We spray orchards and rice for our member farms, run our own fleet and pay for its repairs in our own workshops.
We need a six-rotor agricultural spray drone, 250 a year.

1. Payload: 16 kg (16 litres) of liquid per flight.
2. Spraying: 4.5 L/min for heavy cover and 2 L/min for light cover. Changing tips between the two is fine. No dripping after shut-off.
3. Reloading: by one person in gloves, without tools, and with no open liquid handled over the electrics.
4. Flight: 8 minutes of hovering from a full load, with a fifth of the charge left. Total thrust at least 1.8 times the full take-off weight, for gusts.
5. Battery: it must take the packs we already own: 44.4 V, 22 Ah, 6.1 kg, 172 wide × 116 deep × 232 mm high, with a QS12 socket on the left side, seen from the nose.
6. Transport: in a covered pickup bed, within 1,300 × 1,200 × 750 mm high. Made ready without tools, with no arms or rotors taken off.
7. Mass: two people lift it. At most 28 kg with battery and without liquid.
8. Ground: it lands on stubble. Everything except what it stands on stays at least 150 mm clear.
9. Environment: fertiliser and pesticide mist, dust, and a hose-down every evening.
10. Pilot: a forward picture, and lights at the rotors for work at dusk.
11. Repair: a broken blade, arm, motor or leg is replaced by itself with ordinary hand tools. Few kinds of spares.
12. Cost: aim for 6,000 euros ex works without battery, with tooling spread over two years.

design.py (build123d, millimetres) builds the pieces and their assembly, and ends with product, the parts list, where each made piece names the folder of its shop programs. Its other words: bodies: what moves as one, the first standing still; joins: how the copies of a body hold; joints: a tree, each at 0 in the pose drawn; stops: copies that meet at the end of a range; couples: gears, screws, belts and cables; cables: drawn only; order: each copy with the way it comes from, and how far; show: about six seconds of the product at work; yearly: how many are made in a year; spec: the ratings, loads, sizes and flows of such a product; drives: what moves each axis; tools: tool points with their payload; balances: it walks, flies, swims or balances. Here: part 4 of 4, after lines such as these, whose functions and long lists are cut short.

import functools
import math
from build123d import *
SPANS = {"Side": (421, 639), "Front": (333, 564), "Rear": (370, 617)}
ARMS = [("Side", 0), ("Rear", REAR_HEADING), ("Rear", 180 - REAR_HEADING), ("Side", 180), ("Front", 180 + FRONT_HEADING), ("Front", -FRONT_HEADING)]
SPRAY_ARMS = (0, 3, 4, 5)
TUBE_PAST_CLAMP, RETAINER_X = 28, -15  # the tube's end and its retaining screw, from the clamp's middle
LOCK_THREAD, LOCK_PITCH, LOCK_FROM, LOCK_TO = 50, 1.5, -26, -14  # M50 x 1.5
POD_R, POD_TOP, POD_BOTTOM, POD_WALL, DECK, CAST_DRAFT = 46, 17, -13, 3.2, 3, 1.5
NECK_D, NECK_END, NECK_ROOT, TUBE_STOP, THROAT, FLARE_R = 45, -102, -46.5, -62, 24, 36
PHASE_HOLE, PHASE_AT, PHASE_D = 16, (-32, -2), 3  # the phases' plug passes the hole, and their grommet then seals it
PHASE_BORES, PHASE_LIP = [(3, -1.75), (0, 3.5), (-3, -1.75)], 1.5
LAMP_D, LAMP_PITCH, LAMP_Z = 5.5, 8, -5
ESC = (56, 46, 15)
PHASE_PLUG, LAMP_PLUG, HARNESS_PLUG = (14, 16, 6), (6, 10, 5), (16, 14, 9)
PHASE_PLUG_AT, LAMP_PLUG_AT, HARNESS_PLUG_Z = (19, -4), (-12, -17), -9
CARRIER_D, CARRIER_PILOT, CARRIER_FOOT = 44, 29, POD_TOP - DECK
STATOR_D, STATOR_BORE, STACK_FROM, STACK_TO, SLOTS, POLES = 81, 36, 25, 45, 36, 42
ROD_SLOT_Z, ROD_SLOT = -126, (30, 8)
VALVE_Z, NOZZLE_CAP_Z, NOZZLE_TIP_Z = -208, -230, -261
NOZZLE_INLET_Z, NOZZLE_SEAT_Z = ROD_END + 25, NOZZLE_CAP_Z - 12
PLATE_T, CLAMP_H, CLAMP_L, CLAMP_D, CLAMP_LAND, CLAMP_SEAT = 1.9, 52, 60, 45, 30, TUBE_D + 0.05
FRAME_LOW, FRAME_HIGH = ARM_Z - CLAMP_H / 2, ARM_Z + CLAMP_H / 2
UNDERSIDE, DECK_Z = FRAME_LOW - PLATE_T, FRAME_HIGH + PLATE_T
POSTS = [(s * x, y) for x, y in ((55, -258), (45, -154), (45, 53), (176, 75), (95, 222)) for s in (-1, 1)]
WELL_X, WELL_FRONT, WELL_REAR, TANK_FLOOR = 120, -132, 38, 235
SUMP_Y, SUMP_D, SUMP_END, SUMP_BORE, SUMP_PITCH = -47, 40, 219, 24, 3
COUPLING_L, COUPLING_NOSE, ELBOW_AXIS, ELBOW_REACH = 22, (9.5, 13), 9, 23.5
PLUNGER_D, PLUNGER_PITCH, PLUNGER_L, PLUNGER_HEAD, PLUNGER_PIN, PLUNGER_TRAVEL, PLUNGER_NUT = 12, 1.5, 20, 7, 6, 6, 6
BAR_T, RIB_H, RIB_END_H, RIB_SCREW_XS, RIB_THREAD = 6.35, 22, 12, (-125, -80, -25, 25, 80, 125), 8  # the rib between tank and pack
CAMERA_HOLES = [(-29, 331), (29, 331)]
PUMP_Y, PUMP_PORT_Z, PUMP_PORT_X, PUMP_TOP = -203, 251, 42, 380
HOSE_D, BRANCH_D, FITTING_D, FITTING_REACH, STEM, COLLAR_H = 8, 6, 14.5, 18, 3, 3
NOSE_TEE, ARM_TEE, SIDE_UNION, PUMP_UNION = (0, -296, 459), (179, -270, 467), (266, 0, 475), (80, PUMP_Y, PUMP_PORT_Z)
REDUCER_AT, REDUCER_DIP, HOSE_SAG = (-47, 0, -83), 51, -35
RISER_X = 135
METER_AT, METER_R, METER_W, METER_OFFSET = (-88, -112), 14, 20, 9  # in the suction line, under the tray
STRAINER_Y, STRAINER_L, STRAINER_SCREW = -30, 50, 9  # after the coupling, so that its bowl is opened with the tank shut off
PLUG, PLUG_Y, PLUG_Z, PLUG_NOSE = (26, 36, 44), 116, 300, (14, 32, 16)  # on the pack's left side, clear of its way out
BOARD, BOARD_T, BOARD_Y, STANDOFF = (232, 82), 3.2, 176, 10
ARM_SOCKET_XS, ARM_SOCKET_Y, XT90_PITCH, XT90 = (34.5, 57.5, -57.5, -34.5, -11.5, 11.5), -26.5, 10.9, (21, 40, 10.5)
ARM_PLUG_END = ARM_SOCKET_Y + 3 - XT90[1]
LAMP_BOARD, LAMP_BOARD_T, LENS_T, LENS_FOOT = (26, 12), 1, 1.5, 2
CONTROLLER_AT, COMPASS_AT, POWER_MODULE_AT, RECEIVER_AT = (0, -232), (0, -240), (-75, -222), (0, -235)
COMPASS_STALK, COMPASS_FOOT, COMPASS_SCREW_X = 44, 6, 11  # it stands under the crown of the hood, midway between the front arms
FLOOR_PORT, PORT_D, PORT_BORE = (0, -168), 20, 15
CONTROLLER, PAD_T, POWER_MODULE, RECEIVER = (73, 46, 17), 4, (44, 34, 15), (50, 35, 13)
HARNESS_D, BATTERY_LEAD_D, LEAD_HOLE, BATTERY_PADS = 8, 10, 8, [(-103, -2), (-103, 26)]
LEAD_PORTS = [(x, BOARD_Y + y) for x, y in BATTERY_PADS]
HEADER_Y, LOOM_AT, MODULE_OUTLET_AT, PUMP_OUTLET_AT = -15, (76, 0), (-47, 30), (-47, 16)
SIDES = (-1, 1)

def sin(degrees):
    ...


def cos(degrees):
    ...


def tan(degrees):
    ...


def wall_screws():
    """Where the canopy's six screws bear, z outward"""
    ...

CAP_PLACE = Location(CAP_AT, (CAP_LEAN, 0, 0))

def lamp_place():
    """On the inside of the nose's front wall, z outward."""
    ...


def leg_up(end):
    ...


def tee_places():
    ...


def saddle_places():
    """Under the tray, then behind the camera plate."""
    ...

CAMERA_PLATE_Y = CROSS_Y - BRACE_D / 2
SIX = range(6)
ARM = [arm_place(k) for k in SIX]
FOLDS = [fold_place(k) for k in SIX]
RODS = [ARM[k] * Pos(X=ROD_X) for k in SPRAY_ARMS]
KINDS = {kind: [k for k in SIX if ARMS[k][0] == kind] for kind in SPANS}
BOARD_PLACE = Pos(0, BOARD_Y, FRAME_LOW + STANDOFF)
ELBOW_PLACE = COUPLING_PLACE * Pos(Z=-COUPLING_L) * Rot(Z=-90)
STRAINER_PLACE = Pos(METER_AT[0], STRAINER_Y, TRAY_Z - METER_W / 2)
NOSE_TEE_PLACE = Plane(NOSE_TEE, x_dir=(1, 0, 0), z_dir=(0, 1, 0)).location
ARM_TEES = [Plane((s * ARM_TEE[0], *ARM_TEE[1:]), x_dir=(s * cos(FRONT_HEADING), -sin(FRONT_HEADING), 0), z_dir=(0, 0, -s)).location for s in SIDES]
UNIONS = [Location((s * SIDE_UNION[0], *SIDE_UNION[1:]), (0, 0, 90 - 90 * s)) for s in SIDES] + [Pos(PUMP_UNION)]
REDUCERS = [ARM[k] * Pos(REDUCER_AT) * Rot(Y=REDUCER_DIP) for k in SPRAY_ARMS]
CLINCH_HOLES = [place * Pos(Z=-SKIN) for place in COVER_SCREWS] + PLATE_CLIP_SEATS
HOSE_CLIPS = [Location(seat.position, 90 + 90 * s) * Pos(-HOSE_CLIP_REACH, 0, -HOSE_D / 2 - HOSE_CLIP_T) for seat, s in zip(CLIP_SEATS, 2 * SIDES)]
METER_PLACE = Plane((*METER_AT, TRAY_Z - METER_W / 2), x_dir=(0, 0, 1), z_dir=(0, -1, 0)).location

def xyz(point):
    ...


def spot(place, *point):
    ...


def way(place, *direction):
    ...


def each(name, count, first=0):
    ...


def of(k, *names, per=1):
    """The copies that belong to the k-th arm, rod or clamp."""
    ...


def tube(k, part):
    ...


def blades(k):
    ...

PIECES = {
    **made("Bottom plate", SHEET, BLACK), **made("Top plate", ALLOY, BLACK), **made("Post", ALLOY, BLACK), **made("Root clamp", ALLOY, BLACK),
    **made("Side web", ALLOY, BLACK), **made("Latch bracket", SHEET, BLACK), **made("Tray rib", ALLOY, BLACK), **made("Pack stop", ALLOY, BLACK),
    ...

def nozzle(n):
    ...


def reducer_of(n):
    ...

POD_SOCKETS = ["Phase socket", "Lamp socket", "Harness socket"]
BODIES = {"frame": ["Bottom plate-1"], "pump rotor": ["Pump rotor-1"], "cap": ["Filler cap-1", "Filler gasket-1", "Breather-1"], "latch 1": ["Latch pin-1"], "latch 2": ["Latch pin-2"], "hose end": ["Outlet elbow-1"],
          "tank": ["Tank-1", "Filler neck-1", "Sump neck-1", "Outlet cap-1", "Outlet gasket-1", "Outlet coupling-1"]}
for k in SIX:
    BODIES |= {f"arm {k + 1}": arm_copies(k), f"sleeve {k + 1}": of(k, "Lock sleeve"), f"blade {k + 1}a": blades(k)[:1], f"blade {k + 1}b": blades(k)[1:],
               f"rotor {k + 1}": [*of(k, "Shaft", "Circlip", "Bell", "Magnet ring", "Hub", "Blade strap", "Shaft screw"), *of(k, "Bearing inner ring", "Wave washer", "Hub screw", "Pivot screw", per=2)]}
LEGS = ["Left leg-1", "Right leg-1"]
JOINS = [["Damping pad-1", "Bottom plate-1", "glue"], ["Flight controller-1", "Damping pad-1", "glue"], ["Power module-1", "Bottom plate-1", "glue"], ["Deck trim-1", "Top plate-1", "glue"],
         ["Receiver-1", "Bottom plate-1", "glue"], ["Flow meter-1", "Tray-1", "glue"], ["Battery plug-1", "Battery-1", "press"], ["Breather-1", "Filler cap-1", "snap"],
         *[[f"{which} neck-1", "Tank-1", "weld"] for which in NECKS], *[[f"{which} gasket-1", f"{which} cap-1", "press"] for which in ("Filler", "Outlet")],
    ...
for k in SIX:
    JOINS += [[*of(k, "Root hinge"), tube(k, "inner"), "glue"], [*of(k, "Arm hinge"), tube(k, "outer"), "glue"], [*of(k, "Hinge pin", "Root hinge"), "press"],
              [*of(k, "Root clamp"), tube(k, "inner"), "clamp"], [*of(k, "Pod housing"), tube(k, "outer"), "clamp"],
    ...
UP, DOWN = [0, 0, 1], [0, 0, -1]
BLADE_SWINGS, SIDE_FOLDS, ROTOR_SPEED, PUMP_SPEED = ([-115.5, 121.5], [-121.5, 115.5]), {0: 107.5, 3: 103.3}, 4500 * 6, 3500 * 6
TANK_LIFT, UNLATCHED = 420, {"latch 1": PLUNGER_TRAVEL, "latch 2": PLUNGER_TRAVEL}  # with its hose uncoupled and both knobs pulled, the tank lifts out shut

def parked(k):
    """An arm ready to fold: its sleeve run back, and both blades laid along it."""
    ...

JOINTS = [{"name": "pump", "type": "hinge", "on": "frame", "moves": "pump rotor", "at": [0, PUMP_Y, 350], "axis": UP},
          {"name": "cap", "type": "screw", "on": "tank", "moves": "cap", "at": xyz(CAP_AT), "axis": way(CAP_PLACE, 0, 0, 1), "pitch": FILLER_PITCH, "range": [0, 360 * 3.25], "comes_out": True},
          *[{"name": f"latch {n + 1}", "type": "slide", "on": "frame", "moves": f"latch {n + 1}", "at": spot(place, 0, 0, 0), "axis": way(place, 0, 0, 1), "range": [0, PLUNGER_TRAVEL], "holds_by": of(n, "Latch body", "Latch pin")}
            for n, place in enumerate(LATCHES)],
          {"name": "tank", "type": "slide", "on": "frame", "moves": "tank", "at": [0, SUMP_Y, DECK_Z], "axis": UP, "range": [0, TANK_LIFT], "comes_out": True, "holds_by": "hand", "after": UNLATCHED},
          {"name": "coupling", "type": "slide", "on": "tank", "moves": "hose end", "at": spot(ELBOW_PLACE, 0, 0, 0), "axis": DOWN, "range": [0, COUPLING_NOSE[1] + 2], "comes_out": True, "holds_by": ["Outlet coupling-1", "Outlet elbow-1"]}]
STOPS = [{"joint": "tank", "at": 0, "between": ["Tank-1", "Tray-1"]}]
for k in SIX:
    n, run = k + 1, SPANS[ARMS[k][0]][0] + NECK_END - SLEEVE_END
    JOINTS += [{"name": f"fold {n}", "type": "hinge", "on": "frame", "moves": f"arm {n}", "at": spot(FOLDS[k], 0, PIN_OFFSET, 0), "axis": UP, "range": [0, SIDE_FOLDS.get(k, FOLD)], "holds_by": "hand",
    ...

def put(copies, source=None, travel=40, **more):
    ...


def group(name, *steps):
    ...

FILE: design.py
def arm_steps(k):
    """One arm, from its motor to its inner tube."""
    n, out, back = k + 1, way(ARM[k], 1, 0, 0), way(ARM[k], -1, 0, 0)
    lower, upper = zip(of(k, "Bearing outer ring", per=2), of(k, "Bearing inner ring", per=2))
    (root_bush, arm_bush), (root_pin, arm_pin) = of(k, "Cable bush", per=2), of(k, "Clocking pin", per=2)
    into_nose = {"path": [way(ARM[k] * lamp_place(), 0, 0, -6), [0, 0, -30]]}
    return [group(f"stator {n}", put(of(k, "Carrier")), put(list(lower), DOWN, 15), put(of(k, "Preload washer"), UP, 15), put(of(k, "Stator"), UP, 35)),
            group(f"rotor {n}", put(of(k, "Bell")), put(of(k, "Shaft"), DOWN, 25), put(list(upper), DOWN, 40), put(of(k, "Magnet ring"), DOWN, 50)),
            group(f"floor {n}", put(of(k, "Speed controller")), put(of(k, *POD_SOCKETS), UP, 20), put(of(k, "Pod cover"), DOWN, 20)),
            group(f"pod {n}", put(of(k, "Pod housing")), put(of(k, "Phase grommet"), UP, 15), put(f"@stator {n}", UP, 20), put(of(k, "Carrier screw", per=4), DOWN, 50), put(f"@rotor {n}", UP, 50), put(of(k, "Circlip"), DOWN, 45),
                  put(of(k, "Lens"), **into_nose), put(of(k, "Lamp board"), **into_nose), put(f"@floor {n}", DOWN, 25), put(of(k, "Cover screw", per=4), DOWN, 20)),
            group(f"root {n}", put(of(k, "Root hinge")), put(root_bush, back, 75), put(tube(k, "inner"), back, 70), put(root_pin, DOWN, 10)),
            group(f"arm {n}", put(of(k, "Arm hinge")), put(arm_bush, out, 55), put(of(k, "Sleeve ring"), out, 30), put(tube(k, "outer"), out, 50), put(arm_pin, DOWN, 10),
                  put(f"@root {n}", back, 30), put(of(k, "Hinge pin"), UP, 45), put(of(k, "Lock sleeve"), out, 400),
                  put(f"@pod {n}", out, 55), put(of(k, "Pod screw"), DOWN, 15), put(of(k, "Pinch screw", per=4), UP, 25))]


def leg_bolt_steps(n, side):
    return [put(of(n, "Leg bolt"), [side, 0, 0], 45), put(of(n, "Leg nut"), [-side, 0, 0], 15)]


def clamp_steps(kind):
    """The front clamps go on before the legs stand in the driver's way, and the side clamps after the screws that they cover."""
    return [step for k in KINDS[kind] for step in (put(of(k, "Root clamp"), UP, 60), put(of(k, "Plate screw", per=4), DOWN, 45))]


ORDER = [step for k in SIX for step in arm_steps(k)]
ORDER += [group(f"leg {n + 1}", put(LEGS[n]), *[put(copy, along=LEGS[n]) for copy in of(n, "Skid sleeve", per=2)], put(of(n, "Rear socket"), way(Location(), *leg_up("Rear")), 40), *leg_bolt_steps(2 * n + 1, s))
          for n, s in enumerate(SIDES)]
ORDER += [group("board", put("Distribution board-1"), put(each("Arm socket", 6), UP, 15)),
          *[group(f"saddle {n + 1}", put(of(n, "Saddle")), put(of(n, "Saddle liner"), way(place, 0, 1, 0), 22)) for n, place in enumerate(saddle_places())],
          put("Bottom plate-1"), *[put(of(n, "Clinch nut"), way(place, 0, 0, -1), 10) for n, place in enumerate(CLINCH_HOLES)],
          put(["Grommet-1", *each("Lead gland", 2), *each("Front socket", 2)], DOWN, 15), put(each("Gland nut", 2) + each("Socket screw", 2) + each("Socket screw", 2, 4), UP, 35),
          *clamp_steps("Front"), *clamp_steps("Rear"), put(each("Post", len(POSTS)) + each("Standoff", 4) + each("Side web", 2), UP, 60), put(each("Latch bracket", 2), DOWN, 20),
          put(each("Post screw", len(POSTS)) + each("Standoff screw", 4) + each("Web screw", 4) + each("Bracket screw", 4), DOWN, 45),
          put(["@leg 1", "@leg 2"], way(Location(), *-leg_up("Front")), 50), put(each("Socket screw", 2, 2) + each("Socket screw", 2, 6), UP, 60), *leg_bolt_steps(0, -1), *leg_bolt_steps(2, 1), *clamp_steps("Side"),
          put("@board", UP, 50), put(each("Board screw", 4), UP, 45),
          put(["Damping pad-1", "Power module-1"], UP, 60), put("Flight controller-1", UP, 60),
          group("deck", put("Top plate-1"), put(["Deck trim-1", "Compass-1"], UP, 20), put(each("Compass screw", 2), DOWN, 15)), put("@deck", UP, 60),
          put(each("Post screw", len(POSTS), len(POSTS)) + each("Web screw", 8, 4) + each("Plate screw", 24, 24), UP, 20),
          *[put(f"@arm {k + 1}", way(ARM[k], 1, 0, 0), CLAMP_L + 20) for k in SIX], put(each("Retaining screw", 6) + each("Clamp bolt", 12), UP, 45),
          *[step for n, s in enumerate(SIDES) for outer, inner in [of(n, "Latch nut", per=2)]
            for step in (group(f"latch {n + 1}", put(of(n, "Latch body", "Latch pin")), put(outer, [-s, 0, 0], 25)), put(f"@latch {n + 1}", [s, 0, 0], 20), put(inner, [-s, 0, 0], 15))],
          put("Left brace-1", [1, 0, 0], 60), put("Right brace-1", [-1, 0, 0], 60), put("Cross tube-1", [0, -1, 0], 60)]
for n, place in enumerate(tee_places()):
    ORDER += [put(of(n, "Tee half", per=2)[0], way(place, 0, 0, 1), 20), put(of(n, "Tee half", per=2)[1], way(place, 0, 0, -1), 20),
              put(of(n, "Ear bolt", "Tee bolt"), way(place, 0, 0, 1), 32), put(of(n, "Tee nut", per=2), way(place, 0, 0, -1), 10)]
ORDER += [group("tray", put("Tray-1"), put(["Tray rib-1", "Pack stop-1"], UP, 30), put(each("Rib screw", 6) + each("Pack stop screw", 2) + ["Strainer-1"], DOWN, 15), put(each("Strainer screw", 2), UP, 15)),
          put("@tray", path=[[0, 0, 60], [0, 420, 0]]), put([f"@saddle {n}" for n in (1, 2, 3, 4)], DOWN, 25), put(each("Saddle screw", 8), UP, 20),
          group("camera", put("Camera plate-1"), put(["Camera-1", "Camera bezel-1", "Camera lens-1", *each("Camera lamp", 2)], [0, -1, 0], 20), put(each("Camera screw", 2), [0, 1, 0], 15)),
          put("@camera", [0, -1, 0], 60), put(["@saddle 5", "@saddle 6"], [0, 1, 0], 25), put(each("Saddle screw", 4, 8), [0, -1, 0], 50),
          put(["Pump case-1", "Pump rotor-1", *each("Pump nut", 2)], path=[[0, 20, 0], [0, 0, -175]]), put(each("Pump screw", 4), [0, -1, 0], 50),
          put("Receiver-1", DOWN, 25),
          put("Chin cover-1", path=[[0, 0, -25], [0, -180, 0]]), put(each("Hose clip", 2), DOWN, 15), put(each("Skin washer", 4, 6), DOWN, 15), put(each("Chin screw", 2) + each("Clip screw", 2), DOWN, 15),
          *[put(copy, DOWN, 15) for copy in each("Hose clip", 2, 2) + each("Skin washer", 2, 10) + each("Clip screw", 2, 2)], put("Canopy-1", UP, 120),
          *[put(copy, way(place, 0, 0, 1), 15) for n, place in enumerate(wall_screws()) for copy in of(n, "Skin washer", "Canopy screw")],
          group("outlet", put("Outlet cap-1"), put("Outlet gasket-1", UP, 25), put("Outlet coupling-1", DOWN, 15)),
          group("tank", put("Tank-1"), put("Filler neck-1", way(CAP_PLACE, 0, 0, 1), 15), put("Sump neck-1", DOWN, 15), put("@outlet", DOWN, 25)),
          put("@tank", UP, TANK_LIFT, aside={f"Latch pin-{n + 1}": [s * PLUNGER_TRAVEL, 0, 0] for n, s in enumerate(SIDES)}), put("Outlet elbow-1", DOWN, 20),
          group("cap", put("Filler cap-1"), put("Filler gasket-1", way(CAP_PLACE, 0, 0, -1), 30), put("Breather-1", way(CAP_PLACE, 0, 0, 1), 15)), put("@cap", way(CAP_PLACE, 0, 0, 1), 35),
          put(each("Rod mount", 4), DOWN, 20), put(each("Mount screw", 8), DOWN, 30), put(each("Drop rod", 4), DOWN, 55), *[put(nozzle(n), DOWN, 35) for n in range(4)],
          *[put(of(n, *names), way(place, s, 0, 0), 35) for n, place in enumerate(RODS) for names, s in ((["Rod bolt"], 1), (["Rod nut", "Nozzle screw"], -1))],
          put("Flow meter-1", DOWN, 25), *[put([*of(n, "Hose tee"), *of(n, "Tee collar", per=3)], DOWN, 20) for n in range(3)],
          *[put([*of(n, "Hose union"), *of(n, "Union collar", per=2)], DOWN, 20) for n in range(3)], *[put(reducer_of(n), DOWN, 20) for n in range(4)],
          put(each("Hub", 6), UP, 15), put([copy for k in SIX for copy in blades(k)], UP, 20), put(each("Wave washer", 12), UP, 15), put(each("Blade strap", 6), UP, 15),
          put(each("Hub screw", 12) + each("Shaft screw", 6) + each("Pivot screw", 12), UP, 35),
          put("Battery-1", path=[[0, 0, BAR_T + 0.3], [0, 260, 0]]), put(each("Battery strap", 2), in_place="threaded"), put("Battery plug-1", [-1, 0, 0], 20)]


def cable(d, finish, *runs):
    """Straight runs with round bends; a run is a body, its frame, and corners in that frame. A hose stays straight inside its fittings."""
    corners = [(body, (place * Pos(p)).position) for body, place, *points in runs for p in points]
    legs = [b - a for (_, a), (_, b) in zip(corners, corners[1:])]
    turns = [0, *(tan(a.get_angle(b) / 2) for a, b in zip(legs, legs[1:])), 0]
    free = [leg.length - (2 * d if finish == "clear" and m in (0, len(legs) - 1) else 0) for m, leg in enumerate(legs)]
    through = [[corners[0][0], xyz(corners[0][1]), xyz(legs[0].normalized())]]
    for n, (body, at) in enumerate(corners[1:-1], 1):
        radius = min((14 if finish == "clear" else 4.5) * d, *(0.96 * free[m] / (turns[m] + turns[m + 1] + 1e-9) for m in (n - 1, n)))
        ends = [(-1, legs[n - 1]), (1, legs[n])] if radius * turns[n] > 1 else [(0, legs[n])]
        through += [[body, xyz(at + leg.normalized() * s * radius * turns[n]), xyz(leg.normalized())] for s, leg in ends]
    return {"d": d, "finish": finish, "through": [*through, [corners[-1][0], xyz(corners[-1][1]), xyz(legs[-1].normalized())]]}


def fixed(*points, side=1):
    return "frame", Location(), *[(side * x, y, z) for x, y, z in points]


def clipped(clip):
    """A hose's straight run through a clip, toward the tail."""
    return "frame", Pos(clip.position), (0, -18, 0), (0, 20, 0)


def harness(k):
    """From the board, past the tank, through tube and fold to the speed controller; a loose coil in the outer tube gives the 30 mm that folding takes."""
    kind, x = ARMS[k][0], abs(ARM_SOCKET_XS[k])
    start, mouth, end = spot(BOARD_PLACE, x, ARM_PLUG_END, BOARD_T + XT90[2] / 2), -SPANS[kind][1] - TUBE_PAST_CLAMP, (-ESC[0] / 2 - HARNESS_PLUG[1], 0, HARNESS_PLUG_Z + HARNESS_PLUG[2] / 2)
    across, run_in = {"Side": ([(x, 64, 499), (131, 64, 501)], 17), "Rear": ([(x, 74, 510)], 46), "Front": ([(x, 64, 488), (135, 64, 488), (135, -60, 490)], 30)}[kind]
    return cable(HARNESS_D, "black rubber", fixed(start, *across, side=ARM_SOCKET_XS[k] / x), ("frame", ARM[k], (mouth - run_in, 0, 4 if kind == "Rear" else 0)), ("frame", FOLDS[k], (-90, 0, 0), (-24, 4, 0)),
                 (f"arm {k + 1}", FOLDS[k], (24, 4, 0), *[(50 + 24 * n, 14 * cos(90 * n), 14 * sin(90 * n)) for n in range(9)]), (f"arm {k + 1}", ARM[k], (TUBE_STOP, 0, end[2]), end))


def throttle_lead(x):
    """From its header, over the arm's socket, into the harness's sleeve."""
    return cable(2, "white plastic", ("frame", BOARD_PLACE, (x, HEADER_Y, BOARD_T), (x, HEADER_Y, 22), (x, ARM_PLUG_END - 1, 22), (x, ARM_PLUG_END - 1, 11)))


def pod_leads(k):
    """Phases and lamp lead lie in loops on the controller, so that its cover comes down 45 mm with their plugs in."""
    body, z = f"arm {k + 1}", POD_BOTTOM + ESC[2] + 3
    (x, y), (lamp_x, lamp_y), loop, nose = PHASE_PLUG_AT, LAMP_PLUG_AT, 21, 40
    phases = [cable(PHASE_D, finish, (body, ARM[k], (x - dx, y + PHASE_PLUG[1] / 2, z), (x - dx, loop - dx, z), (PHASE_AT[0] + dx, loop - dx, z)),
                    (body, ARM[k] * Pos(*PHASE_AT), (dx, dy, z), (dx, dy, CARRIER_FOOT + 0.5), (dx, dy, STACK_FROM - 3.5)))
              for finish, (dx, dy) in zip(("yellow plastic", "blue plastic", "orange plastic"), PHASE_BORES)]
    return [*phases, cable(2, "black rubber", (body, ARM[k], (lamp_x + LAMP_PLUG[1] / 2, lamp_y, z), (nose, lamp_y, z), (nose, 0, LAMP_Z)), (body, ARM[k] * lamp_place(), (0, 0, -LENS_T - LENS_FOOT - LAMP_BOARD_T)))]


def arm_hoses(n):
    """From the body along the arm to the reducer, and from there into the drop rod."""
    k = SPRAY_ARMS[n]
    body, start, y = f"arm {k + 1}", [UNIONS[1], UNIONS[0], *ARM_TEES][n], (0, 0, 8, -8)[n]
    return [cable(HOSE_D, "clear", ("frame", start, (4, 0, 0), (38, 0, 0)), ("frame", FOLDS[k], (-45, y, HOSE_SAG)), (body, FOLDS[k], (60, y / 2, HOSE_SAG - 4)), (body, REDUCERS[n], (-58, 0, 0), (-4, 0, 0))),
            cable(BRANCH_D, "clear", (body, REDUCERS[n], (4, 0, 0), (27, 0, 0)), (body, RODS[n], (0, 0, ROD_SLOT_Z - 17), (0, 0, NOZZLE_INLET_Z - 12)))]


def board_lead(at, z, *onward):
    """From a header of the board forward, beside the tank at the height z."""
    (x, y), side = at, math.copysign(WELL_X + 9, at[0])
    lane = x + math.copysign(y, x)
    return cable(4, "black rubber", fixed(spot(BOARD_PLACE, x, y, BOARD_T), (x, BOARD_Y + y, z), (lane, WELL_REAR + 12, z), (side, WELL_REAR + 12, z), (side, WELL_FRONT - 8, z), *onward))


def port_lead(x, y, slot, *onward):
    """From the back of a unit on the bottom plate down through its place in the grommet."""
    z, (port_x, port_y) = FRAME_LOW + 13, (FLOOR_PORT[0] + slot[0], FLOOR_PORT[1] + slot[1])
    return cable(3, "black rubber", fixed((x, y, z), *([(x, port_y, z)] if x != port_x else []), (port_x, port_y, z), (port_x, port_y, onward[0]), *onward[1:]))


def to_camera(y, dz):
    """Round the pump and through the camera plate."""
    z = CAMERA_HOLES[0][1] + dz
    return (-38, y, z), (-38, -230, z), (0, -230, z), (0, CAMERA_PLATE_Y - PLATE_T, z)


CONTROLLER_BACK, MODULE_BACK, RECEIVER_BACK = (at[1] + size[1] / 2 for at, size in ((CONTROLLER_AT, CONTROLLER), (POWER_MODULE_AT, POWER_MODULE), (RECEIVER_AT, RECEIVER)))
UNIT_Z, RECEIVER_Z, PORT_Y = FRAME_LOW + 11, UNDERSIDE - 10, FLOOR_PORT[1]

# Supply: one 12S pack with its own protection, 44.4 V: 110 A hovering full, 200 A at the motors' rated torque, and for seconds 450 A, which is 75 A an arm at 6 N m and 4500 rpm.
# Its anti-spark plug, 250 A and 500 A peak, is the isolator; the pilot disarms by radio.
#   44.4 V: pack, two leads of 25 mm2, distribution board, and from there
#     six 90 A sockets and signal headers, one harness each (2 x 12 AWG, throttle pair), to the 80 A speed controllers; three 14 AWG phases to each stator
#     a 3 A fuse, one lead (2 x 22 AWG, throttle pair), to the pump's own controller
#     a 3 A fuse, one lead (2 x 22 AWG), to the power module
#   12 V 20 mA: each speed controller to its lamp board.  12 V 2 A: power module to camera and to receiver, one lead each.
#   5 V 3 A: power module to flight controller, which feeds and reads compass and flow meter.
#   Signals: camera to receiver (video), receiver to flight controller (commands, telemetry).
#   The flight controller's seven throttle outputs reach the board in one loom. No brakes or encoders: the controllers find the angle from the phases.
CABLES = [*[harness(k) for k in SIX], *[throttle_lead(x) for x in ARM_SOCKET_XS], *[lead for k in SIX for lead in pod_leads(k)],
          *[cable(BATTERY_LEAD_D, finish, fixed((x, PLUG_Y + 8 * s, PLUG_Z + PLUG[2] / 2), (x, PLUG_Y + 8 * s, PLUG_Z + 60), (x, y, UNDERSIDE - 50), (x, y, FRAME_LOW + STANDOFF)))
            for s, (x, y), finish in zip(SIDES, LEAD_PORTS, ("red rubber", "black rubber"))],
          board_lead(LOOM_AT, 522, (70, CONTROLLER_AT[1], UNIT_Z), (CONTROLLER[0] / 2, CONTROLLER_AT[1], UNIT_Z)),  # throttle loom
          board_lead(MODULE_OUTLET_AT, 527, (-88, -180, UNIT_Z), (-88, MODULE_BACK, UNIT_Z)),  # 44.4 V to the power module
          board_lead(PUMP_OUTLET_AT, 522, (-60, PORT_Y + 4.5, 502), (0, PORT_Y + 4.5, 502), (0, PORT_Y + 4.5, 350), (0, PUMP_Y + 22, 350)),  # pump
          cable(3, "black rubber", fixed((POWER_MODULE_AT[0] + POWER_MODULE[0] / 2, CONTROLLER_AT[1], UNIT_Z), (-CONTROLLER[0] / 2, CONTROLLER_AT[1], UNIT_Z))),  # 5 V to the flight controller
          cable(3, "black rubber", fixed((*COMPASS_AT, DECK_Z + COMPASS_STALK), (*COMPASS_AT, FRAME_LOW + PAD_T + CONTROLLER[2]))),  # compass
          port_lead(-60, MODULE_BACK, (-2, -4.5), RECEIVER_Z, (-2, RECEIVER_BACK, RECEIVER_Z)),  # 12 V to the receiver
          port_lead(-68, MODULE_BACK, (-4.5, 0), 375, *to_camera(PORT_Y, -1.6)),  # 12 V to the camera
          cable(3, "black rubber", fixed((-15, RECEIVER_BACK, RECEIVER_Z), (-6, PORT_Y - 4.5, RECEIVER_Z - 6), (-6, PORT_Y - 4.5, 378), *to_camera(PORT_Y - 4.5, 1.6))),  # video
          port_lead(2, CONTROLLER_BACK, (2, -4.5), RECEIVER_Z, (2, RECEIVER_BACK, RECEIVER_Z)),  # commands
          port_lead(5, CONTROLLER_BACK, (5, 0), 300, spot(METER_PLACE, 0, -16, 45), spot(METER_PLACE, 0, -16, 12)),  # flow meter
          cable(HOSE_D, "clear", ("frame", ELBOW_PLACE, (-6, 0, -ELBOW_AXIS), (-90, 0, -ELBOW_AXIS)), ("frame", STRAINER_PLACE, (0, 73, 0), (0, STRAINER_L / 2 - 10, 0))),
          cable(HOSE_D, "clear", ("frame", STRAINER_PLACE, (0, 10 - STRAINER_L / 2, 0)), ("frame", METER_PLACE, (0, 0, -12))),
          cable(HOSE_D, "clear", ("frame", METER_PLACE, (0, 0, 12), (0, 0, 50)), fixed((METER_AT[0], PUMP_Y, PUMP_PORT_Z), (-21, PUMP_Y, PUMP_PORT_Z))),
          cable(HOSE_D, "clear", fixed((21, PUMP_Y, PUMP_PORT_Z)), ("frame", UNIONS[2], (-4, 0, 0))),
          cable(HOSE_D, "clear", ("frame", UNIONS[2], (4, 0, 0)), fixed((RISER_X, PUMP_Y, PUMP_PORT_Z), (RISER_X, PUMP_Y, 392), (*NOSE_TEE[:2], 404)), ("frame", NOSE_TEE_PLACE, (0, 4 + STEM, 0))),
          *[cable(HOSE_D, "clear", ("frame", NOSE_TEE_PLACE, (4 * s, 0, 0), (70 * s, 0, 0)), ("frame", tee, (0, 50, 0), (0, 4 + STEM, 0))) for s, tee in zip(SIDES, ARM_TEES)],
          *[cable(HOSE_D, "clear", ("frame", tee, (-4, 0, 0), (-28, 0, 0)), clipped(front), fixed((154, -150, 452), (200, -100, 452), side=s), clipped(rear), ("frame", union, (-42, 0, 0), (-4, 0, 0)))
            for s, tee, union, front, rear in zip(SIDES, ARM_TEES, UNIONS, HOSE_CLIPS, HOSE_CLIPS[2:])],
          *[hose for n in range(4) for hose in arm_hoses(n)]]

SHOW = [{"light": True, "seconds": 0.3}, {"move": {**{f"rotor {k + 1}": 360 * 8 for k in SIX}, "pump": 360 * 6}, "seconds": 3.2, "steady": True},
        {"move": {joint: to for k in SIX for joint, to in parked(k).items()}, "seconds": 1.2}, {"move": {f"fold {k + 1}": 90 for k in SIX}, "seconds": 1.6}]

product = {
    "name": "Six-rotor spray drone", "yearly": 250, "pieces": PIECES, "bodies": BODIES, "joins": JOINS, "joints": JOINTS, "stops": STOPS,
    "couples": [{"follows": f"lock {k + 1}.slide", "drive": f"lock {k + 1}.turn", "ratio": LOCK_PITCH / 360, "between": of(k, "Lock sleeve", "Root hinge")} for k in SIX],
    "drives": [*[{"joint": f"rotor {k + 1}", "by": of(k, "Stator", "Magnet ring"), "rated": 3.4, "peak": 6, "speed": ROTOR_SPEED} for k in SIX],
               {"joint": "pump", "by": ["Pump case-1", "Pump rotor-1"], "rated": 0.15, "peak": 0.3, "speed": PUMP_SPEED}],
    "tools": [{"on": "Tank-1", "at": [0, SUMP_Y, 430], "payload_kg": 16}], "balances": True,
    "cables": CABLES, "order": ORDER,
    "show": SHOW,
    "spec": {"grams": 22500, "volts": 44.4,
             "flows": [{"of": "water", "bar": 4, "in": [0, SUMP_Y, SUMP_END], "out": spot(place, 0, 0, NOZZLE_TIP_Z + 2), "bore": 1} for place in RODS]},
}
